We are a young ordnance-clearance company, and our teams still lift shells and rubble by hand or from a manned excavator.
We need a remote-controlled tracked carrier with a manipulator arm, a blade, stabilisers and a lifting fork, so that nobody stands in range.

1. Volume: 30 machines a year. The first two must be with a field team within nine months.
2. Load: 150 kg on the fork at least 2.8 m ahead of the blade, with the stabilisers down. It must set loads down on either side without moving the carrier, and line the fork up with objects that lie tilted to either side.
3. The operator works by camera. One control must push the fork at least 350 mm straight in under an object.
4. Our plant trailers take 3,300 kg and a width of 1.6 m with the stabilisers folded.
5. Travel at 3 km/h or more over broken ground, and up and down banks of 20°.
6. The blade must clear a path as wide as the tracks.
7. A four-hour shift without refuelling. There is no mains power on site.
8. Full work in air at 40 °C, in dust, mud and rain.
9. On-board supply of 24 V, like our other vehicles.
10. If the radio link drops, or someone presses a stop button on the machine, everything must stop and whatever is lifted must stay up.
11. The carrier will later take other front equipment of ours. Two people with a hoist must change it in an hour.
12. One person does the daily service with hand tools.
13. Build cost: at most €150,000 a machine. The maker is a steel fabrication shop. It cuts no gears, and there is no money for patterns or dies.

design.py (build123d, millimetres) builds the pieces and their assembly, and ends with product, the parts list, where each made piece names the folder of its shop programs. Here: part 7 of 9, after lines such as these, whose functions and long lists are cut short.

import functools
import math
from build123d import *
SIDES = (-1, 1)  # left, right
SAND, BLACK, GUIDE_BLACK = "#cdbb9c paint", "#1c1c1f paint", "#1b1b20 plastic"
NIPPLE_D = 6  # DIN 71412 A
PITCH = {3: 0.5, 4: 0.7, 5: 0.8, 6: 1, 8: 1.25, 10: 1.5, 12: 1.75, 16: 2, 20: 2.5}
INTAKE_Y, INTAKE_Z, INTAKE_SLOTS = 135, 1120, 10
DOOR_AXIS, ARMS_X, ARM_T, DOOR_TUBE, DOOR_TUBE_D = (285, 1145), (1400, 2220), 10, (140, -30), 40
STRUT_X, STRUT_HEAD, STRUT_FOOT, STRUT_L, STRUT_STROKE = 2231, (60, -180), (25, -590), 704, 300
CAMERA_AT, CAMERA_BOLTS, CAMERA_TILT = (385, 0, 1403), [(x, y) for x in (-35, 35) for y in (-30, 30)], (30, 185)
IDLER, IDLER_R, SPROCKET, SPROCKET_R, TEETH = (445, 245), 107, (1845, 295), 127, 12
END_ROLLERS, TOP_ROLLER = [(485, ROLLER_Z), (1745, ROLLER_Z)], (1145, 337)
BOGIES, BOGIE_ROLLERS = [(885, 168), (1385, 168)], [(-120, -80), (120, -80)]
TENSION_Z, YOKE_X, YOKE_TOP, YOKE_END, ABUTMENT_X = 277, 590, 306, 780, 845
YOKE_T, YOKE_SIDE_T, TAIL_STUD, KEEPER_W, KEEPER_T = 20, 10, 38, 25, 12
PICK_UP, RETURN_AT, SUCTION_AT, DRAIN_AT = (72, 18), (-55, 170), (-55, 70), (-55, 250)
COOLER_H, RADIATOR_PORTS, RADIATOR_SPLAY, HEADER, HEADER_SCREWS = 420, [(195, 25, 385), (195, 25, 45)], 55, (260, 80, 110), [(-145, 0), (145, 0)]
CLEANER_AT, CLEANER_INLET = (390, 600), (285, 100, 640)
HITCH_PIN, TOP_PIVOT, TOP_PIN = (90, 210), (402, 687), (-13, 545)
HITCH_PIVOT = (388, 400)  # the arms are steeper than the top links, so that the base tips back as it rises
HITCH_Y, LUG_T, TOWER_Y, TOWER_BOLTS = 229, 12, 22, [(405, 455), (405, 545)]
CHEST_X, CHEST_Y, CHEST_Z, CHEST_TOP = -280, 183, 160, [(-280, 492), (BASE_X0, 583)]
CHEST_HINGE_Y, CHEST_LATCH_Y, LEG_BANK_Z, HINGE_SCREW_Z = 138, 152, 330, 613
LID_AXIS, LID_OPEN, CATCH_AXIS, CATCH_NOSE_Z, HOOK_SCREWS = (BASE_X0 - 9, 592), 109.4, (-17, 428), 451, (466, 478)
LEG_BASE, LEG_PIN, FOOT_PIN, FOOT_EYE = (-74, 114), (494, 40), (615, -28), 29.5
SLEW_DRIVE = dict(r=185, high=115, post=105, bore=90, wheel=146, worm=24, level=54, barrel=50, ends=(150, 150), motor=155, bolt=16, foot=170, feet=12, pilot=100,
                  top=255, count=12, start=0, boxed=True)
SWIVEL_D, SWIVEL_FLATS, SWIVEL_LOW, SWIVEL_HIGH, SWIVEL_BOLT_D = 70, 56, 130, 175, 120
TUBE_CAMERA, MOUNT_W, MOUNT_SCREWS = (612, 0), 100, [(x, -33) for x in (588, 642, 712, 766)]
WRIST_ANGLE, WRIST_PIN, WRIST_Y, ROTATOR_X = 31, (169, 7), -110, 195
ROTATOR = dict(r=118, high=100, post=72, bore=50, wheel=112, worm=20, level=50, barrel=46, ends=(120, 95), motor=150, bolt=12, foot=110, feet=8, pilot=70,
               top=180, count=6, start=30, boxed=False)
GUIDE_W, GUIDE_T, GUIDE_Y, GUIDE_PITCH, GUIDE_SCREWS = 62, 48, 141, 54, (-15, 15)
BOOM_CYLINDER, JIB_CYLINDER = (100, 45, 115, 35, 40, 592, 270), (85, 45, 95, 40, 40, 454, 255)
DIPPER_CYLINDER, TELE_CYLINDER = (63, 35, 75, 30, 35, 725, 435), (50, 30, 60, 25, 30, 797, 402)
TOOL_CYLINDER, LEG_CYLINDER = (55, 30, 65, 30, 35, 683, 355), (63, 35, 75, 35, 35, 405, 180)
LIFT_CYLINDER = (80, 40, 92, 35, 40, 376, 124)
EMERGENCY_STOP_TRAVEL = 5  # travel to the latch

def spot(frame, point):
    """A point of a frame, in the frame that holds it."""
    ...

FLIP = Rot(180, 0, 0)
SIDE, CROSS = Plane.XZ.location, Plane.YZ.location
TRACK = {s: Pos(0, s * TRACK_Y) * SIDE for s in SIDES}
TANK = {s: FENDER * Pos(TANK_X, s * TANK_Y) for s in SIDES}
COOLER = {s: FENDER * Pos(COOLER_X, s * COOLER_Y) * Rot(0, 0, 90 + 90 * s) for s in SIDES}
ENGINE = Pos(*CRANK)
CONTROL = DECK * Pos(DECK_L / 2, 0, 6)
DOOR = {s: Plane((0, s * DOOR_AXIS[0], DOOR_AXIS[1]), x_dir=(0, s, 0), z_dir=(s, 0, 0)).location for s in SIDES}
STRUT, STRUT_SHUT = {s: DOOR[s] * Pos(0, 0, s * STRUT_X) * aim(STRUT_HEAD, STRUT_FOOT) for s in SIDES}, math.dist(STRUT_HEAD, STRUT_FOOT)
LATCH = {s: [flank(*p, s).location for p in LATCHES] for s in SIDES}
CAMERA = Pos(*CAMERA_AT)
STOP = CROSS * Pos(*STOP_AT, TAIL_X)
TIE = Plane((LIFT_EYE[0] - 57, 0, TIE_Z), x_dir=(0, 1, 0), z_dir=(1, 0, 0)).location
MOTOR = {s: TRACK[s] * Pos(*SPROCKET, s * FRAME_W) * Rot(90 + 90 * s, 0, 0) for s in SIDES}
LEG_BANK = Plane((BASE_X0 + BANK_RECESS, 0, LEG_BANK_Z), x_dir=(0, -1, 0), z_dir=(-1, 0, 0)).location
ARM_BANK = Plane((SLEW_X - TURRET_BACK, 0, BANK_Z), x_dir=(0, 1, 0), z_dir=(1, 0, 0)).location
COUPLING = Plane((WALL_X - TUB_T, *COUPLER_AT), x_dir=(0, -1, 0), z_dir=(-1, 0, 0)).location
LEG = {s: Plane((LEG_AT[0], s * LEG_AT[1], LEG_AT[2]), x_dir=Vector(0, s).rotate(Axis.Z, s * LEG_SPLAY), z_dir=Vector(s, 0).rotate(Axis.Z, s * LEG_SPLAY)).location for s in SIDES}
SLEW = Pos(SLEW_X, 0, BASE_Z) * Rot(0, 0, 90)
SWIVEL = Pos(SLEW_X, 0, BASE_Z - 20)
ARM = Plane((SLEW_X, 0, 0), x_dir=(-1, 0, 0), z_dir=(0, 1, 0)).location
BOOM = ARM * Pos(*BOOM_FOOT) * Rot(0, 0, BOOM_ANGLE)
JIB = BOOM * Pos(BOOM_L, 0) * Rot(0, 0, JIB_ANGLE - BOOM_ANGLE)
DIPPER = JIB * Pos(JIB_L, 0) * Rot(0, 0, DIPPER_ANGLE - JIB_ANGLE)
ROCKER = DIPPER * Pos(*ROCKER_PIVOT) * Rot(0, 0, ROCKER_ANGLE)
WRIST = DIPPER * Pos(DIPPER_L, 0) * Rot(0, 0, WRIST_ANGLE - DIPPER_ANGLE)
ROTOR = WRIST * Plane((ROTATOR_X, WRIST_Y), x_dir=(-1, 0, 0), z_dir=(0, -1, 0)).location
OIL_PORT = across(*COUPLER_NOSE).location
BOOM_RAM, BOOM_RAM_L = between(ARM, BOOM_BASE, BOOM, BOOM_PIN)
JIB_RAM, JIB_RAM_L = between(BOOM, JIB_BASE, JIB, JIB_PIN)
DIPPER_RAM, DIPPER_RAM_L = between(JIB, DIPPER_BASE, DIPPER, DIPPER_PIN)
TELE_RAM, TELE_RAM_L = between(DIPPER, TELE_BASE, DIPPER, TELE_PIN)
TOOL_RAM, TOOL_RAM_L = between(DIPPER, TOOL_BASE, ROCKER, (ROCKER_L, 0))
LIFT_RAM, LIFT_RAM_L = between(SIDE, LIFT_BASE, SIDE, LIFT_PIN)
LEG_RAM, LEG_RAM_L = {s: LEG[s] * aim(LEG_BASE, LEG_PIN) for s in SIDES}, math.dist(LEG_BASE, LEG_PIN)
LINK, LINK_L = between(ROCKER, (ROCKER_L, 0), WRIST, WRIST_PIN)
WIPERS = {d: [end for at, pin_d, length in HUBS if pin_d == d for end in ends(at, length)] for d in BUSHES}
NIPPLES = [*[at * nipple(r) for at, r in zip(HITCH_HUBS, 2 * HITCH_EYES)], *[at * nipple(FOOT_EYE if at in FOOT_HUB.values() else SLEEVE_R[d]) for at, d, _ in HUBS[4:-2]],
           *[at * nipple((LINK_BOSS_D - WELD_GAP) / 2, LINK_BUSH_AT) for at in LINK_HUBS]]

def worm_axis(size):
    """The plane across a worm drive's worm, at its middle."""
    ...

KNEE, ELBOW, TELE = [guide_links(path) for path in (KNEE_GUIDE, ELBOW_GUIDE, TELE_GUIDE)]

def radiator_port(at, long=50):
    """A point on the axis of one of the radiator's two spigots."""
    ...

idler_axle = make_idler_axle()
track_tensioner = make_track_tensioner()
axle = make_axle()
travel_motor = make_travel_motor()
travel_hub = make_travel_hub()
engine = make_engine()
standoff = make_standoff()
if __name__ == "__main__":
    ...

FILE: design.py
    def copies(text):
        """The names in a list such as "Cap 38-1..4, Axle-1"."""
        runs = [(name, span.split("..")) for name, span in (word.rsplit("-", 1) for word in text.split(", "))]
        return [f"{name}-{k}" for name, span in runs for k in range(int(span[0]), int(span[-1]) + 1)]

    def joined(kind, one, others):
        return [[one, other, kind] for other in copies(others)]

    def put(what, way=None, travel=0):
        step = {"put": [what] if what[0] == "@" else copies(what)}
        return step | ({"from": list(way), "travel": travel} if way else {})

    def led(what, *moves):
        return put(what) | {"path": [list(move) for move in moves]}

    def sealed(d, first, travel):
        """The two wipers of a hub, from this copy on."""
        return [put(f"Wiper {d}-{k}", z_of(WIPERS[d][k - 1]), travel) for k in (first, first + 1)]

    def nippled(k, *moves):
        """A grease nipple comes along its own axis, after these moves."""
        return led(f"Grease nipple-{k}", z_of(NIPPLES[k - 1]) * 12, *moves)

    def made(folder, finish=SAND, material="structural steel S355", **more):
        return {"folder": folder, "material": material, "finish": finish, **more}

    def bought(name, grams, material, finish, **more):
        return {"bought": name, "grams": grams, "material": material, "finish": finish, **more}

    def tapped(shape, *sizes):
        """The threads of a piece: its round holes of these sizes."""
        found = []
        for face in shape.faces().filter_by(GeomType.CYLINDER):
            rims = face.edges().filter_by(GeomType.CIRCLE).filter_by(lambda edge: edge.is_closed)
            d = round(2 * rims[0].radius, 2) if rims else None
            if d in sizes and face.is_circular_concave:
                bore = Plane(rims[0].arc_center, z_dir=rims[0].normal())
                box = bore.to_local_coords(face).bounding_box()
                a, b = [list(bore.origin + bore.z_dir * z) for z in (box.min.Z, box.max.Z)]
                found.append({"male": False, "d": d, "pitch": PITCH[d], "from": a, "to": b})
        return found

    def stud(d, top, long, pitch=None):
        return [{"male": True, "d": d, "pitch": pitch or PITCH[d], "from": [0, 0, top], "to": [0, 0, top - long]}]

    def fine_nut(d, long, top=0):
        return [stud(d, top, long, 1.5)[0] | {"male": False}]

    def x_of(frame):
        return frame.x_axis.direction

    def y_of(frame):
        return frame.y_axis.direction

    def z_of(frame):
        return frame.z_axis.direction

    def hinge(name, on, moves, frame, **more):
        return {"name": name, "type": "hinge", "on": on, "moves": moves, "at": list(frame.position), "axis": list(z_of(frame)), **more}

    def slide(name, on, moves, frame, low, high):
        return {"name": name, "type": "slide", "on": on, "moves": moves, "at": list(frame.position), "axis": list(x_of(frame)), "range": [round(low, 1), round(high, 1)]}

    def loop(a, b, frame):
        return {"between": [a, b], "at": list(frame.position), "axis": list(z_of(frame))}

    def drive(joint, by, rated, peak, speed):
        return {"joint": joint, "by": copies(by), "rated": rated, "peak": peak, "speed": speed, "brake": True}

    UP, RIGHT, BACK = Vector(0, 0, 1), Vector(0, 1, 0), Vector(1, 0, 0)
    DOWN, LEFT, FRONT = -UP, -RIGHT, -BACK
    WORLD, HAND = Pos(), {-1: "left", 1: "right"}

    # Cylinders: the body that each stands on, the body that it moves, its frame, its length as drawn and its sizes
    rams = {
        "lift": ("carrier", "hitch", LIFT_RAM, LIFT_RAM_L, LIFT_CYLINDER),
        **{f"{HAND[s]} leg": ("base", f"{HAND[s]} leg", LEG_RAM[s], LEG_RAM_L, LEG_CYLINDER) for s in SIDES},
        "boom": ("turret", "boom", BOOM_RAM, BOOM_RAM_L, BOOM_CYLINDER),
        "jib": ("boom", "jib", JIB_RAM, JIB_RAM_L, JIB_CYLINDER),
        "dipper": ("jib", "dipper", DIPPER_RAM, DIPPER_RAM_L, DIPPER_CYLINDER),
        "tool": ("slide", "rocker", TOOL_RAM, TOOL_RAM_L, TOOL_CYLINDER),
    }
    joints = [
        hinge("hitch", "carrier", "hitch", SIDE * Pos(*HITCH_PIVOT) * FLIP, range=[-10, 36]),
        hinge("base", "hitch", "base", SIDE * Pos(*HITCH_PIN) * FLIP),
        hinge("slew", "base", "turret", SLEW, range=[-90, 90]),  # the controller stops it by the drive's encoder
        hinge("slew worm", "base", "slew worm", SLEW * worm_axis(SLEW_DRIVE).location),
        hinge("boom", "turret", "boom", BOOM, range=[-55, 15]),
        hinge("jib", "boom", "jib", JIB, range=[-45, 30]),
        hinge("dipper", "jib", "dipper", DIPPER, range=[-20, 80]),
        slide("telescope", "dipper", "slide", TELE_RAM, 0, 400),
        hinge("tool pitch", "slide", "wrist", WRIST, range=[-120, 0]),
        hinge("rocker", "slide", "rocker", ROCKER),
        hinge("link", "rocker", "link", LINK),
        hinge("rotator", "wrist", "tool", ROTOR),
        hinge("rotator worm", "wrist", "rotator worm", ROTOR * worm_axis(ROTATOR).location),
        hinge("coupler lever", "carrier", "coupler lever", COUPLING * CROSS * Pos(0, 48), range=[-60, 0], holds_by=["Multi coupler-1", "Coupler lever-1"]),
        slide("stop button", "carrier", "stop head", STOP * Rot(0, 90, 0), 0, EMERGENCY_STOP_TRAVEL) | {"holds_by": ["Emergency stop body-1", "Emergency stop head-1"]},
        hinge("chest lid", "base", "chest lid", SIDE * Pos(*LID_AXIS) * FLIP, range=[0, LID_OPEN], after={"left catch": 90, "right catch": 90},
              holds_by=["Lid hinge-1", "Hinge leaf-1"]),
        *[hinge(f"{HAND[s]} catch", "base", f"{HAND[s]} catch", Pos(CHEST_X, s * CHEST_LATCH_Y) * SIDE * Pos(*CATCH_AXIS), range=[0, 90],
                holds_by=[f"Lid catch-{k}", f"Catch lever-{k}"]) for k, s in enumerate(SIDES, 1)],
        hinge("camera pan", "carrier", "camera yoke", CAMERA, range=[-170, 170]),
        hinge("camera tilt", "camera yoke", "camera head", CAMERA * SIDE * Pos(*CAMERA_TILT) * FLIP, range=[-20, 30]),
    ]
    loops = [loop("link", "wrist", WRIST * Pos(*WRIST_PIN))]
    for name, (on, moves, frame, length, (*_, closed, stroke)) in rams.items():
        joints += [hinge(f"{name} barrel", on, f"{name} barrel", frame), slide(f"{name} rod", f"{name} barrel", f"{name} rod", frame, closed - length, closed + stroke - length)]
        loops.append(loop(f"{name} rod", moves, frame * Pos(length, 0)))
    for s, hand in HAND.items():
        wheels = {"sprocket": SPROCKET, "idler": IDLER, "front roller": END_ROLLERS[0], "rear roller": END_ROLLERS[1], "top roller": TOP_ROLLER}
        joints += [hinge(f"{hand} {name}", "carrier", f"{hand} {name}", TRACK[s] * Pos(*at)) for name, at in wheels.items()]
        for bogie, at in zip((f"{hand} front bogie", f"{hand} rear bogie"), BOGIES):
            joints.append(hinge(bogie, "carrier", bogie, TRACK[s] * Pos(*at), range=[-3, 3], holds_by="load"))
            joints += [hinge(f"{bogie} roller {k}", bogie, f"{bogie} roller {k}", TRACK[s] * Pos(*at) * Pos(*p)) for k, p in enumerate(BOGIE_ROLLERS, 1)]
        joints += [
            hinge(f"{hand} top link", "carrier", f"{hand} top link", SIDE * Pos(*TOP_PIVOT, -s * HITCH_Y)),
            hinge(f"{hand} leg", "base", f"{hand} leg", LEG[s], range=[-5, 75]),
            hinge(f"{hand} foot", f"{hand} leg", f"{hand} foot", LEG[s] * Pos(*FOOT_PIN), range=[-10, 10], holds_by="load", after={f"{hand} leg": 20}),
        ]
        loops.append(loop(f"{hand} top link", "base", SIDE * Pos(*TOP_PIN, -s * HITCH_Y)))

    # A door weighs 57 kg. Its gas strut balances it when shut, and holds it open with 190 Nm against 155; about 100 N on the sill shuts it.
    # If the gas is lost, the strut's sleeve holds the door open
    for k, (s, hand) in enumerate(HAND.items(), 1):
        door, latches = f"{hand} door", [f"{hand} front latch", f"{hand} rear latch"]
        joints += [
            hinge(door, "carrier", door, DOOR[s] * Pos(0, 0, s * ARMS_X[0]), range=[0, 90], after=dict.fromkeys(latches, 90), holds_by=[f"Strut tube-{k}", f"Strut rod-{k}"]),
            *[hinge(name, door, name, at, range=[0, 90], holds_by=[f"Hood latch-{n}", f"Latch cam-{n}"]) for n, name, at in zip((2 * k - 1, 2 * k), latches, LATCH[s])],
            hinge(f"{hand} strut tube", door, f"{hand} strut tube", STRUT[s]),
            slide(f"{hand} strut rod", f"{hand} strut tube", f"{hand} strut rod", STRUT[s], STRUT_L - STRUT_STROKE - STRUT_SHUT, STRUT_L - STRUT_SHUT),
        ]
        loops.append(loop(f"{hand} strut rod", "carrier", STRUT[s] * Pos(STRUT_SHUT, 0)))

    # Each hose guide is a chain of links from one member of the arm to the next
    link_bodies, guides = {}, {}
    for name, links, first, last in (("knee", KNEE, "boom", "jib"), ("elbow", ELBOW, "jib", "dipper"), ("tele", TELE, "dipper", "slide")):
        for s, hand in HAND.items():
            bodies = [first, *[f"{hand} {name} guide {k}" for k in range(1, len(links) - 1)], last]
            chain = guides[name, s] = [(body, ARM * Pos(0, 0, s * GUIDE_Y) * at) for body, at in zip(bodies, links)]
            for k, ((before, behind), (body, at)) in enumerate(zip(chain, chain[1:-1])):
                piece = "Guide outer link" if k % 2 else "Guide inner link"
                bent = x_of(behind).get_signed_angle(x_of(at), RIGHT)
                link_bodies[body] = [f"{piece}-{1 + sum(names[0].startswith(piece) for names in link_bodies.values())}"]
                joints.append(hinge(body, before, body, at) | ({"range": [round(-40 - bent), round(40 - bent)], "limp": True} if k else {}))
            loops.append(loop(bodies[-2], *chain[-1]))

    def on(body, frame, *points):
        return [(body, Vector(spot(frame, p))) for p in points]

    def inside(name, s, y, z):
        """One lane through a hose guide, from pin to pin."""
        links = guides[name, s]
        return [on(body, at, (0, y, z))[0] for body, at in links] + on(*links[-1], (GUIDE_PITCH, y, z))

    def run(d, *legs, finish="black rubber"):
        """A hose or cable along straight legs, with each corner bent as widely as its legs allow."""
        corners = sum(legs, [])
        steps = [b - a for (_, a), (_, b) in zip(corners, corners[1:])]
        room = [step.length * (0.5 if 0 < k < len(steps) - 1 else 0.9) for k, step in enumerate(steps)]
        through = [(*corners[0], steps[0])]
        for (body, at), a, b, *most in zip(corners[1:], steps, steps[1:], room, room[1:]):
            back = min(12 * d * math.tan(math.radians(a.get_angle(b) / 2)), *most)
            through += [(body, p, way) for p, way in ((at - a.normalized() * back, a), (at + b.normalized() * back, b)) if (p - through[-1][1]).length > d]
        through = through[:-1] if (through[-1][1] - corners[-1][1]).length < d else through
        return {"d": d, "finish": finish, "through": [[body, list(at), list(way.normalized())] for body, at, way in [*through, (*corners[-1], steps[-1])]]}

    # Supply: two 12 V batteries in series give 24 V through a 250 A fuse on the post and the isolator to the starter (200 A) and, by the
    #   fuse box, 80 A to the rest, all in 35 mm2. The alternator (24 V 80 A) charges them. The return is the hull, strapped to the engine block.
    #   The plus leads lie low in clamps on the tub's side, or on the engine's intake side, 100 mm or more from all that carries exhaust.
    #   The thinner leads have two or more cores. Their plugs and ties, and the fittings of the hoses, aren't drawn
    # Rails from the fuse box, by the load that each bears: radiator fan 25 A (4 mm2) and oil cooler fan 17 A (2.5 mm2), each by its relay;
    #   machine controller 2 A; radio receiver 1 A; video transmitter with cameras and lamps 5 A; stop relay board 23 A (4 mm2, 30 A fuse).
    #   All together they draw 73 A.
    # Stop circuit: the stop button and the receiver's contact lie in series with both coils of the stop relay board. Its two 30 A contacts
    #   feed three rails, each by its own fuse: the twelve valve coils, 18 A all at once (25 A, 2.5 mm2); the pump controls and the brake
    #   valve, 4 A (7.5 A); the fuel solenoid, 1 A (3 A). Without them the spools centre, the engine stops, the track brakes spring on at
    #   once, and counterbalance valves and worms hold the arm.
    # Drivers: the controller drives the two travel pumps' coils (1.5 A) and the brake valve (1 A), and reads the engine's senders; each
    #   valve bank has its own CAN driver for its 1.5 A coils. Hull bank: hitch, the attachment's supply and a spare section, which is capped.
    #   Chest bank: legs and slew. Turret bank: boom, jib, dipper, telescope, tool pitch, rotator and the tool's oil port.
    #   The slew encoder answers on the same CAN. The multi coupler's contacts and the slip ring's ways bear 20 A each.
    # Cameras: the tube camera and both lamps with their cameras end on the camera switch, whose own lead runs by the slip ring and the multi
    #   coupler to the transmitter with their video and their 24 V. The transmitter is on the controller's CAN, and passes pan, tilt and zoom
    #   on to the mast camera, which drives its own two motors and reads their encoders.
    # Oil: tank, suction hose, work pump (190 bar, 65 l/min), filter, banks, cooler, filter, tank. Each bank is fed through its base. The arm's
    #   pressure and return cross the slew in a swivel joint, so that no hose twists. Each travel pump and its motor form a closed loop
    #   (300 bar, 47 l/min). The charge pump (22 bar, 21 l/min) draws on the same suction hose and makes both loops up; their flushing oil goes
    #   through the cooler and the return filter, which take 115 l/min at most of their 160. The leak oil of pumps and motors leaves the pumps'
    #   case by a free line to the tank, and puts under 0.3 bar on it, even cold.
    #   The brake valve gives charge pressure to both brakes only while the tracks are commanded, and else vents them to the case.
    #   The controller swings the travel pumps back as the engine's speed drops, so that together they ask no more than its 36 kW.
    # Hoses, as bore / outside / least bend radius: suction 45 / 57 / 170 (0.9 m/s), work pressure 16 / 25 / 75 (5.4 m/s), return 19 / 29 / 96
    #   (3.8 m/s) and 25 / 35 / 115 at the tank, case drain 19 / 27 / 80, travel 12.7 / 22 / 90 (6.2 m/s), boom and flushing 12.7 / 20 / 60,
    #   jib, dipper and fuel 10 / 16 / 50, coolant 32 / 40 / 120. Steel pipes 20 x 2, 22 x 1.5 and 28 x 1.5.
    # Cooling: each fan draws through 0.094 m2 of its door's slots, and the air leaves by 0.29 m2 in tail and slope. The radiator's fan moves
    #   about 0.85 m3/s, which takes 35 kW on a 40 C day, against 30 kW from the engine. Both coolant hoses rise steadily, to the radiator's top
    #   and to the engine; the header tank stands above them all. The engine breathes outside air, from the riser's slots by its own hose.
    # Slopes: forward downhill 15 deg, or 8 deg with the rated load on the fork; steeper ones, to 25 deg, are taken with the arm uphill.
    #   The controller has a tilt sensor and stops travel beyond them. The lifted blade clears a ramp of 16 deg that rises straight from the
    #   level; the foot of a steeper bank is first cut back with the blade.
    cables = [
        # Exhaust
        run(45, on("carrier", ENGINE, (890, 150, 400), (935, 150, 400)), on("carrier", CROSS, (150, 860, 2433), (150, 860, 2478)), finish="stainless steel"),
        # Intake air
        run(73, on("carrier", WORLD, (1252, INTAKE_Y, INTAKE_Z), (1370, 135, 1120)), on("carrier", ENGINE, (170, 100, 640), CLEANER_INLET)),
        # Suction
        run(57, on("carrier", TANK[1], (-22.5, *SUCTION_AT), (-124, -55, 70)), on("carrier", WORLD, (1229, 203, 518)),
            on("carrier", ENGINE, (-303, 140, 40), (-375, 140, 40))),
        # Coolant to the radiator
        run(40, on("carrier", ENGINE, (600, -80, 420), (600, -262, 420)), on("carrier", WORLD, (1676, -216, 844)),
            on("carrier", COOLER[-1], radiator_port(RADIATOR_PORTS[0], 160), radiator_port(RADIATOR_PORTS[0]))),
        # Coolant back to the engine
        run(40, on("carrier", COOLER[-1], radiator_port(RADIATOR_PORTS[1]), radiator_port(RADIATOR_PORTS[1], 120)),
            on("carrier", ENGINE, (120, -189, 170), (120, -105, 170))),
        # Radiator vent
        run(14, on("carrier", COOLER[-1], (-195, 0, COOLER_H + 15), (-195, 0, 483), (-166, 20, 510), (-142, 20, 510))),
        # Coolant make-up
        run(20, on("carrier", COOLER[-1], (100, 65, 434), (100, 182, 434)), on("carrier", WORLD, (1419, -191, 750)),
            on("carrier", ENGINE, (125, -174, 240), (125, -105, 240))),
        # Left travel motor, A
        run(22, on("carrier", ENGINE, (-120, -130, -25), (-120, -130, -130)), on("carrier", WORLD, (1518, -166, 289)),
            on("carrier", MOTOR[-1], (-146, 14, -103), (-45, 14, -103))),
        # Left travel motor, B
        run(22, on("carrier", ENGINE, (-175, -130, -25), (-175, -130, -152)), on("carrier", WORLD, (1519, -167, 262)),
            on("carrier", MOTOR[-1], (-145, -14, -103), (-45, -14, -103))),
        # Left travel motor, case drain
        run(10, on("carrier", ENGINE, (-148, -50, -85), (-148, -50, -162)), on("carrier", WORLD, (1390, -119, 205), (1932, -171, 225)),
            on("carrier", MOTOR[-1], (85, 0, -103), (45, 0, -103))),
        # Right travel motor, A
        run(22, on("carrier", ENGINE, (-255, 130, -25), (-255, 130, -129)), on("carrier", WORLD, (1531, 169, 289)),
            on("carrier", MOTOR[1], (-146, -14, -103), (-45, -14, -103))),
        # Right travel motor, B
        run(22, on("carrier", ENGINE, (-310, 130, -25), (-310, 130, -149)), on("carrier", WORLD, (1527, 182, 260)),
            on("carrier", MOTOR[1], (-141, 14, -103), (-45, 14, -103))),
        # Right travel motor, case drain
        run(10, on("carrier", ENGINE, (-283, 50, -85), (-283, 50, -164)), on("carrier", WORLD, (1384, 129, 204), (1932, 172, 225)),
            on("carrier", MOTOR[1], (85, 0, -103), (45, 0, -103))),
        # Left track brake
        run(12, on("carrier", ENGINE, (-50, -35, 70), (-50, -161, 70)), on("carrier", WORLD, (1379, -211, 246)),
            on("carrier", MOTOR[-1], (0, -76, -103), (0, -28, -103))),
        # Right track brake
        run(12, on("carrier", ENGINE, (-50, 35, 70), (-50, 163, 70)), on("carrier", WORLD, (1380, 209, 246)),
            on("carrier", MOTOR[1], (0, 76, -103), (0, 28, -103))),
        # Case drain of the pumps, straight to the tank
        run(27, on("carrier", ENGINE, (-283, 66, 85), (-283, 66, 246)), on("carrier", WORLD, (1223, 136, 694)),
            on("carrier", TANK[1], (-106, -55, 250), (-22.5, *DRAIN_AT))),
        # Flushing oil to the cooler
        run(20, on("carrier", ENGINE, (-148, 66, 115), (-148, 66, 403)), on("carrier", WORLD, (1112, 235, 969)),
            on("carrier", COOLER[1], (150, 0, 529), (150, 0, 435))),
        # Work pump to pressure filter
        run(25, on("carrier", ENGINE, (-400, 0, 70), (-400, 0, 122)), on("carrier", TIE, (-108, -95, 200), (-165, 42, 183), (-165, 42, 100))),
        # Pressure filter to hull bank
        run(20, on("carrier", TIE, (-185, 70, 35), (-185, 148, 35), (-143, 148, -101), (-20, -22, -97), (-20, -22, 0)), finish="zinc steel"),
        # Hull bank to oil cooler
        run(28, on("carrier", TIE, (20, -22, 0), (20, -22, -124)), on("carrier", WORLD, (822, 205, 939), (870, 284, 1013)),
            on("carrier", COOLER[1], (195, 0, 513), (195, 0, 445)), finish="zinc steel"),
        # Oil cooler to return filter
        run(28, on("carrier", COOLER[1], (-195, 0, 445), (-195, 0, 558)), on("carrier", WORLD, (1150, 210, 1027)),
            on("carrier", TIE, (165, 160, 50), (165, 70, 50)), finish="zinc steel"),
        # Return filter to tank
        run(35, on("carrier", TIE, (165, 42, 100), (165, 42, 199)), on("carrier", TANK[1], (-129, -55, 170), (-22.5, *RETURN_AT))),
        # Pressure to the multi coupler
        run(20, on("carrier", TIE, (0, 58, 35), (0, 143, 35)), on("carrier", WORLD, (802, -43, 931)), on("carrier", COUPLING, (-28, 0, -114), (-28, 0, 0)),
            finish="zinc steel"),
        # Return to the multi coupler
        run(22, on("carrier", TIE, (0, 58, 68), (0, 157, 68)), on("carrier", WORLD, (800, -93, 940)), on("carrier", COUPLING, (28, 0, -114), (28, 0, 0)),
            finish="zinc steel"),
        # Lift cylinder, A
        run(12, on("carrier", TIE, (40, 58, 35), (40, 116, 35)), on("carrier", WORLD, (814, 68, 888), (509, 112, 725), (383, 94, 687)),
            on("lift barrel", LIFT_RAM * FLIP, (118, 54, 67), (118, 54, 18))),
        # Lift cylinder, B
        run(12, on("carrier", TIE, (40, 58, 68), (40, 120, 68)), on("carrier", WORLD, (812, 89, 898), (504, 126, 720), (383, 109, 673)),
            on("lift barrel", LIFT_RAM * FLIP, (142, 54, 76), (142, 54, 18))),
        # Fuel feed
        run(16, on("carrier", TANK[-1], (-22.5, *PICK_UP), (-82, 72, 18)), on("carrier", WORLD, (1382, -186, 502), (1517, -185, 528)),
            on("carrier", ENGINE, (216, -165, 275), (255, -165, 275))),
        # Fuel return
        run(16, on("carrier", ENGINE, (470, -175, 200), (470, -242, 200)), on("carrier", WORLD, (1682, -242, 690), (1391, -251, 801)),
            on("carrier", TANK[-1], (-84, 0, 360), (-22.5, 0, 360))),
        # Battery link
        run(10, on("carrier", WORLD, (570, -87.5, 398), (570, -88, 434), (570, 88, 436), (570, 87.5, 398))),
        # Battery minus to the engine block
        run(10, on("carrier", WORLD, (760, -87.5, 398), (760, -87.5, 436), (1333, -176, 431), (1495, -186, 416)),
            on("carrier", ENGINE, (130, -162, 0), (130, -135, 0))),
        # Earth strap from the engine block to the hull
        run(10, on("carrier", ENGINE, (400, -135, 0), (400, -156, 0)), on("carrier", WORLD, (1700, -219, 400), (1700, -240, 400))),
        # Battery fuse to the isolator
        run(10, on("carrier", WORLD, (718, 98.5, 402), (718, 156, 402), (1055, 213, 413), (1167, 231, 418), (2345, 231, 418), (2350, 231, 585), (2385, 317, 680)),
            on("carrier", CROSS, (317, 1020, 2378), (317, 1020, 2418)), finish="red rubber"),
        # Isolator to starter
        run(10, on("carrier", CROSS, (343, 1020, 2418), (343, 1020, 2378)),
            on("carrier", WORLD, (2365, 343, 680), (2330, 231, 585), (2325, 231, 434), (1702, 231, 434), (1670, 219, 483)),
            on("carrier", ENGINE, (217, 172, 108), (200, 172, 108)), finish="red rubber"),
        # Alternator to starter
        run(10, on("carrier", ENGINE, (580, -205, 215), (462, -205, 215), (302, -229, 253), (61, -173, 206), (76, 123, 202), (110, 165, 187), (110, 165, 125)),
            finish="red rubber"),
        # Starter post to fuse box
        run(10, on("carrier", CONTROL, (87, 3, 50), (87, 3, 77), (137, 14, 90), (212, 14, 90)),
            on("carrier", ENGINE, (-144, 22, 209), (170, 165, 179), (170, 165, 125)), finish="red rubber"),
        # Left fan
        run(10, on("carrier", CONTROL, (86, -13, 50), (86, -13, 82), (136, -42, 90), (212, -42, 90)), on("carrier", WORLD, (1068, -122, 592)),
            on("carrier", COOLER[-1], (0, 159, 213), (0, 115, 213))),
        # Right fan
        run(8, on("carrier", CONTROL, (62, -13, 50), (62, -13, 99), (133, -14, 70), (212, -14, 70)), on("carrier", WORLD, (1058, 92, 601)),
            on("carrier", COOLER[1], (0, 149, 213), (0, 115, 213))),
        # Engine senders, starter relay and fuel solenoid
        run(8, on("carrier", CONTROL, (-33, -28, 56), (-33, -28, 92), (133, -70, 70), (212, -70, 70)),
            on("carrier", WORLD, (1400, -156, 641), (1772, -231, 670)), on("carrier", ENGINE, (420, -208, 230), (420, -175, 230))),
        # Left travel pump control
        run(6, on("carrier", CONTROL, (-45, -29, 56), (-45, -29, 86), (133, -98, 90), (212, -98, 90)), on("carrier", ENGINE, (-148, 0, 154), (-148, 0, 125))),
        # Right travel pump control
        run(6, on("carrier", CONTROL, (-49, -16, 56), (-49, -16, 75), (21, 29, 99), (133, 70, 90), (212, 70, 90)),
            on("carrier", ENGINE, (-283, 0, 148), (-283, 0, 125))),
        # Brake valve
        run(6, on("carrier", CONTROL, (-39, -21, 56), (-39, -21, 89), (51, 21, 56), (125, 14, 48), (212, 14, 48)), on("carrier", WORLD, (1078, -12, 589)),
            on("carrier", ENGINE, (-50, 0, 163), (-50, 0, 130))),
        # Aerial lead of the receiver
        run(5, on("carrier", CONTROL, (77, -130, 54), (77, -130, 68), (133, -154, 90), (212, -154, 90)),
            on("carrier", WORLD, (1065, -169, 601), (1318, -171, 956), (1601, -209, 1076), (2280, -235, 1080), (2420, -305, 1137), (2420, -305, 1155))),
        # CAN to the hull bank
        run(6, on("carrier", CONTROL, (-33, -12, 56), (-33, -12, 84), (58, 34, 66), (133, 42, 70), (212, 42, 70)),
            on("carrier", TIE, (0, -15, 192), (0, -15, 125))),
        # Stop button
        run(6, on("carrier", CONTROL, (10, 89.5, 26), (10, 89.5, 72), (133, 98, 70), (212, 98, 70)),
            on("carrier", WORLD, (1097, 18, 683), (1303, -156, 945), (1601, -204, 1045), (2264, -236, 1039)),
            on("carrier", CROSS, (-330, 1020, 2402), (-330, 1020, 2433))),
        # Mast camera
        run(8, on("carrier", CONTROL, (-55, 124, 44), (-55, 124, 72), (133, 126, 90), (212, 126, 90)),
            on("carrier", WORLD, (1078, 70, 721), (1169, 4, 1099), (1081, 3, 1164), (608, 0, 1439)), on("carrier", CAMERA, (66, 0, 37), (58, 0, 37))),
        # Aerial leads of the video transmitter
        run(5, on("carrier", CONTROL, (-55, 138, 44), (-55, 138, 63), (133, 154, 70), (212, 154, 70)),
            on("carrier", WORLD, (1057, 129, 606), (1333, 23, 997), (1502, 21, 1123), (2000, 41, 1121), (2420, 305, 1084), (2420, 305, 1155))),
        # Second video aerial
        run(5, on("carrier", WORLD, (2420, 305, 1155), (2420, 305, 1124), (2340, 312, 1140), (2340, 312, 1155))),
        # Whip aerial
        run(5, on("carrier", CONTROL, (85, -112, 54), (85, -112, 76), (133, -126, 70), (212, -126, 70)),
            on("carrier", WORLD, (1080, -70, 721), (1171, -3, 1088), (1078, -3, 1167), (1090, 0, 1336), (1090, 0, 1341))),
        # CAN and valve supply to the multi coupler
        run(10, on("carrier", TIE, (40, -15, 125), (40, -15, 160)), on("carrier", WORLD, (1084, 33, 721), (901, -15, 698)),
            on("carrier", COUPLING, (0, 0, -70), (0, 0, 0))),
        # Arm cameras and lamps, from the transmitter to the multi coupler
        run(8, on("carrier", CONTROL, (-74, 137, 44), (-74, 137, 78), (21, 134, 69), (132, 126, 48), (222, 126, 48)), on("carrier", WORLD, (874, 73, 671)),
            on("carrier", COUPLING, (0, -12, -49), (0, -12, 0))),
        # Controller supply
        run(5, on("carrier", CONTROL, (60, -4, 50), (60, -4, 63), (16, -17, 80), (-45, -20, 92), (-45, -20, 56))),
        # Receiver supply
        run(5, on("carrier", CONTROL, (76, -16, 50), (76, -16, 77), (78, -66, 87), (71, -112, 66), (71, -112, 54))),
        # Video supply
        run(5, on("carrier", CONTROL, (61, 5, 50), (61, 5, 76), (-4, 66, 75), (-73, 124, 61), (-73, 124, 44))),
        # Transmitter CAN
        run(5, on("carrier", CONTROL, (-58, -29, 56), (-58, -29, 88), (-55, 38, 83), (-65, 121, 58), (-65, 121, 44))),
        # Stop relay board supply
        run(10, on("carrier", CONTROL, (72, 4, 50), (72, 4, 88), (40, 68, 89), (40, 68, 30))),
        # Receiver CAN
        run(5, on("carrier", CONTROL, (63, -120, 54), (63, -120, 67), (-7, -75, 98), (-57, -20, 69), (-57, -20, 56))),
        # Receiver stop contact
        run(5, on("carrier", CONTROL, (75, -126, 54), (75, -126, 106), (43, -10, 87), (10, 105.5, 71), (10, 105.5, 26))),
        # Valve supply from the stop relays to the hull bank
        run(8, on("carrier", CONTROL, (68, 101, 30), (68, 101, 77), (133, 70, 48), (212, 70, 48)), on("carrier", WORLD, (1058, 39, 600)),
            on("carrier", TIE, (-40, -15, 177), (-40, -15, 125))),
        # Pump and brake supply from the stop relays
        run(5, on("carrier", CONTROL, (92.5, 97, 26), (92.5, 97, 50), (20, 58, 87), (-45, -11, 73), (-45, -11, 56))),
        # Fuel solenoid supply from the stop relays
        run(5, on("carrier", CONTROL, (106.5, 97, 26), (106.5, 97, 83), (46, 28, 109), (-57, -11, 82), (-57, -11, 56))),
        # Pressure across the hitch to the chest bank
        run(25, on("carrier", COUPLING, (-28, -28, 87), (-28, -41, 87)), on("base", WORLD, (375, -90, 446), (137, -46, 419)),
            on("base", LEG_BANK, (-20, -22, -110), (-20, -22, 0))),
        # Return across the hitch to the chest bank
        run(29, on("carrier", COUPLING, (28, -28, 87), (28, -42, 87)), on("base", WORLD, (375, -146, 445), (136, -101, 424)),
            on("base", LEG_BANK, (20, -22, -111), (20, -22, 0))),
        # Control cable across the hitch
        run(10, on("carrier", COUPLING, (0, -28, 55), (0, -33, 55)), on("base", WORLD, (408, -118, 433), (135, -75, 455), (-36, -24, 434)),
            on("base", LEG_BANK, (0, 86, 12), (0, 50, 12))),
        # Left leg, A
        run(12, on("base", LEG_BANK, (40, 58, 35), (40, 111, 35)), on("base", WORLD, (-118, -121, 437), (-108, -125, 356)),
            on("left leg barrel", LEG_RAM[-1], (44, 48.5, -8), (51, 48.5, -8))),
        # Left leg, B
        run(12, on("base", LEG_BANK, (40, 58, 68), (40, 116, 68)), on("base", WORLD, (-90, -90, 465), (-114, -154, 375)),
            on("left leg barrel", LEG_RAM[-1], (42, 48.5, 8), (51, 48.5, 8))),
        # Right leg, A
        run(12, on("base", LEG_BANK, (-40, 58, 35), (-40, 110, 35)), on("base", WORLD, (-117, 119, 438), (-109, 126, 359)),
            on("right leg barrel", LEG_RAM[1], (44, 48.5, 8), (51, 48.5, 8))),
        # Right leg, B
        run(12, on("base", LEG_BANK, (-40, 58, 68), (-40, 112, 68)), on("base", WORLD, (-88, 85, 466), (-116, 159, 372)),
            on("right leg barrel", LEG_RAM[1], (42, 48.5, -8), (51, 48.5, -8))),
        # Slew motor, A
        run(12, on("base", LEG_BANK, (0, 58, 35), (0, 105, 35)), on("base", WORLD, (-101, 87, 545), (-104, 173, 584), (-120, 218, 594), (-201, 243, 597)),
            on("base", SLEW, (181, 244, 10), (181, 196, 10))),
        # Slew motor, B
        run(12, on("base", LEG_BANK, (0, 58, 68), (0, 97, 68)), on("base", WORLD, (-92, 56, 544), (-87, 173, 588), (-147, 305, 592)),
            on("base", SLEW, (201, 291, 10), (201, 196, 10))),
        # Slew encoder
        run(6, on("base", LEG_BANK, (20, 50, 12), (20, 66, 12)), on("base", WORLD, (-64, 66, 552), (-93, 165, 597), (-93, 240, 595)),
            on("base", SLEW, (223, 40, 30), (180.6, 40, 30))),
        # Pressure to the swivel
        run(25, on("base", LEG_BANK, (20, 22, 0), (20, 22, -120)), on("base", SWIVEL, (0, -20, -SWIVEL_LOW))),
        # Pressure from the swivel to the turret bank
        run(25, on("turret", SWIVEL, (0, -18, SWIVEL_HIGH), (0, -18, 216)), on("turret", WORLD, (31, -87, 915)),
            on("turret", ARM_BANK, (-115, 0, -82), (-115, 0, 0))),
        # Return to the swivel
        run(29, on("base", LEG_BANK, (-20, 22, 0), (-20, 22, -120)), on("base", SWIVEL, (0, 20, -SWIVEL_LOW))),
        # Return from the swivel to the turret bank
        run(29, on("turret", SWIVEL, (0, 15, SWIVEL_HIGH), (0, 15, 226)), on("turret", WORLD, (49, 92, 930)),
            on("turret", ARM_BANK, (115, 0, -111), (115, 0, 0))),
        # Control cable to the slip ring
        run(10, on("base", LEG_BANK, (-20, 50, 12), (-20, 94, 12)), on("base", WORLD, (-47, 10, 433)),
            on("base", SWIVEL, (-32, 0, -177), (-32, 0, -SWIVEL_LOW))),
        # Control cable from the slip ring to the turret bank
        run(10, on("turret", SWIVEL, (-21, -3, SWIVEL_HIGH), (-21, -3, 216)), on("turret", ARM, (29, 950, -69), (-149, 1099, -84)),
            on("turret", ARM_BANK, (-100, 82, 12), (-100, 50, 12))),
        # Arm cameras and lamps, from the multi coupler to the slip ring
        run(8, on("carrier", COUPLING, (0, -28, 35), (0, -32, 35)), on("base", WORLD, (396, -72, 409), (197, -41, 446)),
            on("base", SWIVEL, (32, 0, -199), (32, 0, -SWIVEL_LOW))),
        # Arm cameras and lamps, from the slip ring to the camera switch
        run(8, on("turret", SWIVEL, (21, -3, SWIVEL_HIGH), (21, -3, 199)), on("turret", ARM, (-57, 849, 62)),
            on("turret", ARM_BANK, (95, -116, -87), (95, -116, -46))),
        # Left lamp
        run(6, on("turret", ARM_BANK, (95, -104, -46), (95, -104, -112)),
            on("turret", ARM, (-41, 818, -37), (69, 808, -107), (121, 807, -124), (176, 835, -135), (197, 835, -135))),
        # Right lamp
        run(6, on("turret", ARM_BANK, (115, -116, -46), (115, -116, -74)), on("turret", ARM, (130, 899, 128), (178, 835, 135), (197, 835, 135))),
        # Boom cylinder, A
        run(20, on("turret", ARM_BANK, (-20, 58, 35), (-20, 146, 35)), on("turret", ARM, (-50, 1131, -131)),
            on("boom barrel", BOOM_RAM * FLIP, (62, 68, 95), (62, 67.5, 18))),
        # Jib cylinder, A
        run(16, on("turret", ARM_BANK, (20, 58, 35), (20, 108, 35)), on("turret", ARM, (-165, 1135, 64), (-105, 999, 72), (-40, 854, 79), (47, 875, 74)),
            on("boom", BOOM, (188, 90, 57), (322, 108, 42)), on("jib barrel", JIB_RAM, (69, 101, 0), (69, 67.5, 0))),
        # Dipper cylinder, A
        run(16, on("turret", ARM_BANK, (-60, 58, 35), (-60, 118, 35)), on("turret", ARM, (-132, 1128, -55), (-131, 976, -64), (-64, 824, -90), (36, 872, -102)),
            on("boom", BOOM, (214, 53, -83), (587, 103, -75), (804, 184, -65), (944, 150, -36)), on("dipper barrel", DIPPER_RAM, (59, 98, 0), (59, 57.5, 0))),
        # Boom cylinder, B
        run(20, on("turret", ARM_BANK, (-20, 58, 68), (-20, 144, 68)), on("turret", ARM, (-147, 1170, -39), (-80, 1042, -115)),
            on("boom barrel", BOOM_RAM * FLIP, (89, 68, 62), (89, 67.5, 18))),
        # Jib cylinder, B
        run(16, on("turret", ARM_BANK, (20, 58, 68), (20, 112, 68)), on("turret", ARM, (-189, 1132, 73), (-114, 989, 86), (-42, 851, 99), (43, 875, 100)),
            on("boom", BOOM, (196, 96, 80), (325, 113, 64)), on("jib barrel", JIB_RAM, (93, 106, 0), (93, 67.5, 0))),
        # Dipper cylinder, B
        run(16, on("turret", ARM_BANK, (-60, 58, 68), (-60, 118, 68)), on("turret", ARM, (-176, 1128, -111), (-124, 995, -84), (-42, 853, -72), (37, 871, -71)),
            on("boom", BOOM, (228, 37, -72), (596, 84, -89), (807, 159, -82), (959, 131, -45)), on("dipper barrel", DIPPER_RAM, (83, 96, 0), (83, 57.5, 0))),
        # Tool cylinder, A
        run(12, on("turret", ARM_BANK, (-140, 58, 35), (-140, 96, 35)), on("turret", ARM, (-121, 1125, -152), (4, 925, -152), (143, 954, -148)),
            on("boom", ARM, (178, 1370, -149)), inside("knee", -1, 6.5, -8), inside("elbow", -1, 6.5, -8),
            on("dipper", DIPPER, (387, -46, -149), (390, 27, -149)), inside("tele", -1, -6.5, -8),
            on("slide", DIPPER, (333, 131, -137), (420, 160, -82), (665, 160, -82), (664, 260, -82), (399, 252, -42), (18, 303, -13)),
            on("tool barrel", TOOL_RAM, (59, 232, 0), (59, 52.5, 0))),
        # Telescope, A
        run(12, on("turret", ARM_BANK, (-100, 58, 35), (-100, 95, 35)), on("turret", ARM, (-122, 1126, -136), (4, 925, -132), (143, 955, -132)),
            on("boom", ARM, (178, 1370, -133)), inside("knee", -1, 6.5, 8), inside("elbow", -1, 6.5, 8),
            on("dipper", DIPPER, (345, 36, -136), (274, 67, -135), (-145, 72, -98), (-130, 75, -13)), on("dipper", TELE_RAM, (29, 41, -8), (41, 41, -8))),
        # Rotator motor, A
        run(12, on("turret", ARM_BANK, (60, 58, 35), (60, 100, 35)), on("turret", ARM, (-129, 1115, 123), (3, 925, 127), (142, 955, 127)),
            on("boom", ARM, (178, 1370, 127)), inside("knee", 1, 6.5, -14), inside("elbow", 1, 6.5, -14), on("dipper", DIPPER, (387, -46, 127), (390, 28, 127)),
            inside("tele", 1, -6.5, -14),
            on("slide", DIPPER, (333, 132, 123), (420, 160, 82), (665, 160, 82), (826, 144, 148), (880, 307, 117), (935, 499, 30)),
            on("wrist", WRIST, (499, -173, -109), (325, -71, -150), (150, -34, -148)), on("wrist", ROTOR, (126, 133, -27), (126, 133, -2))),
        # Rotary union, A
        run(12, on("turret", ARM_BANK, (100, 58, 35), (100, 97, 35)), on("turret", ARM, (-121, 1123, 149), (7, 925, 153), (142, 954, 142)),
            on("boom", ARM, (177, 1370, 141)), inside("knee", 1, 6.5, 0), inside("elbow", 1, 6.5, 0), on("dipper", DIPPER, (388, -46, 141), (390, 27, 141)),
            inside("tele", 1, -6.5, 0), on("slide", DIPPER, (349, 131, 140), (472, 234, 82), (640, 235, 83), (880, 201, 128), (906, 319, 124), (942, 474, 73)),
            on("wrist", WRIST, (475, -145, -21), (349, -64, 6)), on("wrist", ROTOR, (-36, -7, -30), (-24, -7, -30))),
        # Tool oil port, A
        run(10, on("tool", ROTOR, (-8, -10, 120), (-8, -10, 154)), on("tool", WRIST * OIL_PORT, (24, -40, -70), (24, -40, -30))),
        # Tool cylinder, B
        run(12, on("turret", ARM_BANK, (-140, 58, 68), (-140, 122, 68)), on("turret", ARM, (-119, 1119, -167), (18, 939, -154), (155, 968, -162)),
            on("boom", ARM, (191, 1371, -149)), inside("knee", -1, -6.5, -8), inside("elbow", -1, -6.5, -8),
            on("dipper", DIPPER, (381, -47, -167), (375, 24, -163)), inside("tele", -1, 6.5, -8),
            on("slide", DIPPER, (333, 151, -138), (420, 204, -82), (665, 204, -82), (658, 295, -44), (400, 283, -40), (205, 349, -33), (134, 317, -18)),
            on("tool barrel", TOOL_RAM, (83, 65, 0), (83, 52.5, 0))),
        # Telescope, B
        run(12, on("turret", ARM_BANK, (-100, 58, 68), (-100, 143, 68)), on("turret", ARM, (-110, 1127, -143), (17, 939, -130), (152, 970, -118)),
            on("boom", ARM, (191, 1370, -133)), inside("knee", -1, -6.5, 8), inside("elbow", -1, -6.5, 8),
            on("dipper", DIPPER, (358, 2, -122), (270, 77, -123), (-86, 90, -102), (-140, 89, -85), (-141, 86, -6)),
            on("dipper", TELE_RAM, (29, 41, 8), (41, 41, 8))),
        # Rotator motor, B
        run(12, on("turret", ARM_BANK, (60, 58, 68), (60, 100, 68)), on("turret", ARM, (-123, 1115, 136), (-39, 1018, 133), (18, 940, 120), (156, 968, 113)),
            on("boom", ARM, (191, 1370, 126)), inside("knee", 1, -6.5, -14), inside("elbow", 1, -6.5, -14),
            on("dipper", DIPPER, (383, -50, 112), (378, 23, 115)), inside("tele", 1, 6.5, -14),
            on("slide", DIPPER, (333, 151, 124), (420, 204, 82), (665, 204, 82), (863, 187, 161), (891, 305, 125), (943, 515, 36)),
            on("wrist", WRIST, (501, -187, -124), (324, -81, -162), (150, -35, -164)), on("wrist", ROTOR, (146, 148, -31), (146, 148, -2))),

        # Rotary union, B
        run(12, on("turret", ARM_BANK, (100, 58, 68), (100, 99, 68)), on("turret", ARM, (-133, 1115, 154), (-60, 1030, 173), (17, 941, 148), (153, 971, 156)),
            on("boom", ARM, (191, 1370, 142)), inside("knee", 1, -6.5, 0), inside("elbow", 1, -6.5, 0), on("dipper", DIPPER, (383, -51, 156), (380, 22, 153)),
            inside("tele", 1, 6.5, 0), on("slide", DIPPER, (348, 151, 139), (472, 248, 83), (641, 249, 80), (898, 212, 117), (922, 320, 122), (958, 479, 70)),
            on("wrist", WRIST, (479, -162, -33), (349, -64, -9)), on("wrist", ROTOR, (-36, 7, -30), (-24, 7, -30))),
        # Tool oil port, B
        run(10, on("tool", ROTOR, (-8, 10, 120), (-8, 10, 154)), on("tool", WRIST * OIL_PORT, (24, 40, -70), (24, 40, -30))),
        # Tube camera
        run(8, on("turret", ARM_BANK, (115, -104, -46), (115, -104, -69)), on("turret", ARM, (13, 912, 147), (142, 954, 168)), on("boom", ARM, (178, 1369, 155)),
            inside("knee", 1, 7, 14), inside("elbow", 1, 7, 14),
            on("dipper", DIPPER * Pos(*TUBE_CAMERA, MOUNT_W + 8) * Rot(0, 0, 66), (8, 0, 110), (24, 0, 110))),
    ]

    product = {
        "name": "GCS-100 clearance carrier with manipulator arm",
        "yearly": 30,
        "pieces": {
            "Tub floor": made("tub_floor"),
            "Tub slope": made("tub_slope"),
            "Tub side": made("tub_side"),
            "Front wall": made("front_wall", BLACK),
            "Wall rib": made("wall_rib"),
            "Battery frame": made("battery_frame"),
            "Lead clamp": bought("weld-on twin cable clamp DIN 3015-3, for 2 x 10 mm", 70, "steel", "zinc steel"),
            "Engine bearer": made("engine_bearer"),
            "Fender": made("fender"),
            "Tail skid": made("tail_skid"),
            "Lifting post": made("lifting_post"),
            "Post tie": made("post_tie"),
            "Latch keeper": made("latch_keeper"),
            "Hood tab": made("hood_tab"),
            "Hitch tower": made("hitch_tower", BLACK),
            "Tower spacer": made("tower_spacer", BLACK),
            "Bolt M12x75": {"bought": "ISO4017 M12x75"},
            "Nut M12": {"bought": "ISO7040 M12"},
            "Lift lug": made("lift_lug", BLACK),
            "Nose plate": made("nose_plate"),
            "Nose cheek left": made("nose_cheek_left"),
            "Tail cheek left": made("tail_cheek_left"),
            "Nose cheek right": made("nose_cheek_right"),
            "Tail cheek right": made("tail_cheek_right"),
            "Tail plate": made("tail_plate"),
            "Torque tube": made("torque_tube", BLACK),
            "Tube plug": made("tube_plug", BLACK),
            "Lift lever": made("lift_lever", BLACK),
            "Hitch arm": made("hitch_arm", BLACK),
            "Boss 28x30": made("boss_28x30"),
            "Bush 25": bought("wrapped bronze plain bearing ISO 3547 with grease pockets and oil hole, bore 25, seat 28, 20 long", 21, "bronze CuSn8", "bronze"),
            "Bush 25x15": bought("wrapped bronze plain bearing ISO 3547 with grease pockets and oil hole, bore 25, seat 28, 15 long", 16, "bronze CuSn8", "bronze"),
            "Wiper 25": bought("steel-cased pin wiper 25 x 35 x 4", 4, "rubber NBR", "black rubber"),
            "Wiper 30": bought("steel-cased pin wiper 30 x 40 x 4", 5, "rubber NBR", "black rubber"),
            "Wiper 40": bought("steel-cased pin wiper 40 x 50 x 4", 6, "rubber NBR", "black rubber"),
            "Grease nipple": bought("grease nipple DIN 71412 A, M6 x 1", 3, "steel", "zinc steel", threads=stud(NIPPLE_D, 0, 5.5)),
            "Track shelf": made("track_shelf"),
            "Track inner plate": made("track_inner_plate"),
            "Motor ring": made("motor_ring"),
            "Track outer plate": made("track_outer_plate"),
            "Frame lip": made("frame_lip"),
            "Frame brow": made("frame_brow"),
            "Pin guard": made("pin_guard"),
            "Roller spacer": made("roller_spacer"),
            "Spring abutment": made("spring_abutment"),
            "Spring cover": made("spring_cover"),
            "Yoke keeper": made("yoke_keeper"),
            "Boss 25x18": made("boss_25x18"),
            "Frame pad": made("frame_pad"),
            "Lashing ring": bought("weld-on lashing ring, 1.5 t", 480, "steel", SAND),
            "Yoke back": made("yoke_back"),
            "Yoke side": made("yoke_side"),
            "Idler": bought("track idler 214 x 160, hardened rim, oil-filled, with face seals and dowel seats, 35 kN", 11000, "steel", BLACK),
            "Idler axle": bought("track idler 214 x 160, hardened rim, oil-filled, with face seals and dowel seats, 35 kN", 950, "steel", "steel", threads=tapped(idler_axle, 12)),
            "Axle dowel": made("axle_dowel", "zinc steel", "alloy steel 42CrMo4"),
            "Track tensioner": bought("track recoil spring, caged at 30 kN, with 20 mm of recoil and a grease adjuster", 10500, "steel", BLACK,
                                      threads=tapped(track_tensioner, 16, 10) + stud(20, ABUTMENT_X - YOKE_X + TAIL_STUD, TAIL_STUD)),
            "Nut M20": {"bought": "ISO4032 M20"},
            "Grease valve": bought("track adjuster valve M10 with side grease nipple", 45, "steel", "zinc steel", threads=stud(10, 0, 12)),
            "Bolt M16x40": {"bought": "ISO4017 M16x40"},
            "Bolt M12x25": {"bought": "ISO4017 M12x25"},
            "Sleeve 25x189": made("sleeve_25x189"),
            "Bogie plate": made("bogie_plate"),
            "Travel motor": bought("travel drive: 15 cm3 axial piston motor, 40:1 planetary gearbox, spring brake with pilot port, 2.4 kNm at 300 bar", 21000, "steel", BLACK, threads=tapped(travel_motor, 12)),
            "Travel hub": bought("travel drive: 15 cm3 axial piston motor, 40:1 planetary gearbox, spring brake with pilot port, 2.4 kNm at 300 bar", 15000, "steel", BLACK, threads=tapped(travel_hub, 10)),
            "Sprocket": made("sprocket", BLACK, "wear steel 450 HB"),
            "Screw M10x35": {"bought": "ISO4762 M10x35", "finish": "zinc steel"},
            "Bolt M12x40": {"bought": "ISO4017 M12x40"},
            "Pin 25x226": made("pin_25x226", "chrome", "alloy steel 42CrMo4"),
            "Cap 38": made("cap_38"),
            "Cap screw": {"bought": "ISO10642 M10x25", "finish": "zinc steel"},
            "Screw M12x70": {"bought": "ISO4762 M12x70", "finish": "zinc steel"},
            "Roller": bought("track roller 100 x 160 with two hardened treads, oil-filled, with face seals, 12 kN", 4800, "steel", BLACK),
            "Axle": bought("track roller 100 x 160 with two hardened treads, oil-filled, with face seals, 12 kN", 950, "steel", "steel", threads=tapped(axle, 12)),
            "Engine": bought("four-cylinder diesel engine 2.2 l, 36 kW at 2600 rpm, with fittings", 205000, "cast iron", "#3c4450 paint", threads=tapped(engine, 12)),
            "Starter": bought("four-cylinder diesel engine 2.2 l, 36 kW at 2600 rpm, with fittings", 4500, "steel", BLACK),
            "Alternator": bought("four-cylinder diesel engine 2.2 l, 36 kW at 2600 rpm, with fittings", 5500, "aluminium", "aluminium"),
            "Air cleaner": bought("four-cylinder diesel engine 2.2 l, 36 kW at 2600 rpm, with fittings", 2800, "PP", "black plastic"),
            "Silencer": bought("four-cylinder diesel engine 2.2 l, 36 kW at 2600 rpm, with fittings", 9000, "stainless steel", "stainless steel"),
            "Fuel filter": bought("four-cylinder diesel engine 2.2 l, 36 kW at 2600 rpm, with fittings", 900, "steel", "white paint"),
            "Pump stack": bought("tandem axial piston travel pump 2 x 18 cm3, 300 bar, with 8 cm3 charge pump, flushing valves with their own outlet, 24 V brake valve and "
                                 "25 cm3 pressure-compensated work pump, 190 bar, SAE B", 55000, "cast iron", BLACK),
            "Tank bottom": made("tank_bottom"),
            "Tank end": made("tank_end"),
            "Tank baffle": made("tank_baffle"),
            "Pickup pipe": made("pickup_pipe"),
            "Return pipe": made("return_pipe"),
            "Tank front left": made("tank_front_left"),
            "Tank top": made("tank_top"),
            "Small stub": made("small_stub"),
            "Filler": bought("weld-in filler neck with vented cap and dipstick, 60 mm", 350, "steel", "zinc steel"),
            "Tank drain": bought("weld-in drain socket G3/8 with magnetic plug", 80, "steel", "zinc steel"),
            "Tank front right": made("tank_front_right"),
            "Suction stub": made("suction_stub"),
            "Return stub": made("return_stub"),
            "Drain stub": made("drain_stub"),
            "Control deck": made("control_deck", "grey paint"),
            "Box plate": made("box_plate", "grey paint"),
            "Box side": made("box_side", "grey paint"),
            "Box end": made("box_end", "grey paint"),
            "Box gland plate": made("box_gland_plate", "grey paint"),
            "Box rim": made("box_rim", "grey paint"),
            "Lid stop": made("lid_stop", "grey paint"),
            "Lid gasket": bought("self-adhesive closed-cell EPDM foam strip 10 x 6", 12, "foam", "black rubber"),
            "Cable gland": bought("long-thread nylon cable gland M16 x 1.5 x 10 for walls to 5 mm, cable 4.5 to 10 mm, IP68", 7, "PA6", "grey plastic", threads=stud(16, 0, 10, 1.5)),
            "Gland nut": bought("locknut M16 x 1.5, nylon", 2, "PA6", "grey plastic", threads=fine_nut(16, 5)),
            "Machine controller": bought("mobile machine controller 24 V, CAN, 24 proportional outputs of 2 A, with tilt sensor, IP67", 900, "aluminium", "aluminium"),
            "Radio receiver": bought("safety radio receiver 24 V 5 W, CAN, two stop contacts, IP67", 450, "PA6", "yellow plastic"),
            "Video transmitter": bought("four-channel video transmitter 24 V 15 W with CAN, IP67", 400, "aluminium", "black paint"),
            "Fuse box": bought("blade fuse box 24 V, 8 ways, 80 A, with starter and fan relays", 300, "PA6", "black plastic"),
            "Screw M4x8": {"bought": "ISO4762 M4x8", "finish": "zinc steel"},
            "Standoff": bought("hexagon standoff M3 x 10, male and female", 2, "brass", "brass", threads=tapped(standoff, 3) + stud(3, 0, 4)),
            "Stop relay board": made("stop_relay_board", "green plastic", "FR4"),
            "Screw M3x6": {"bought": "ISO4762 M3x6", "finish": "zinc steel"},
            "Hood top": made("hood_top"),
            "Hood slope": made("hood_slope"),
            "Intake box": made("intake_box"),
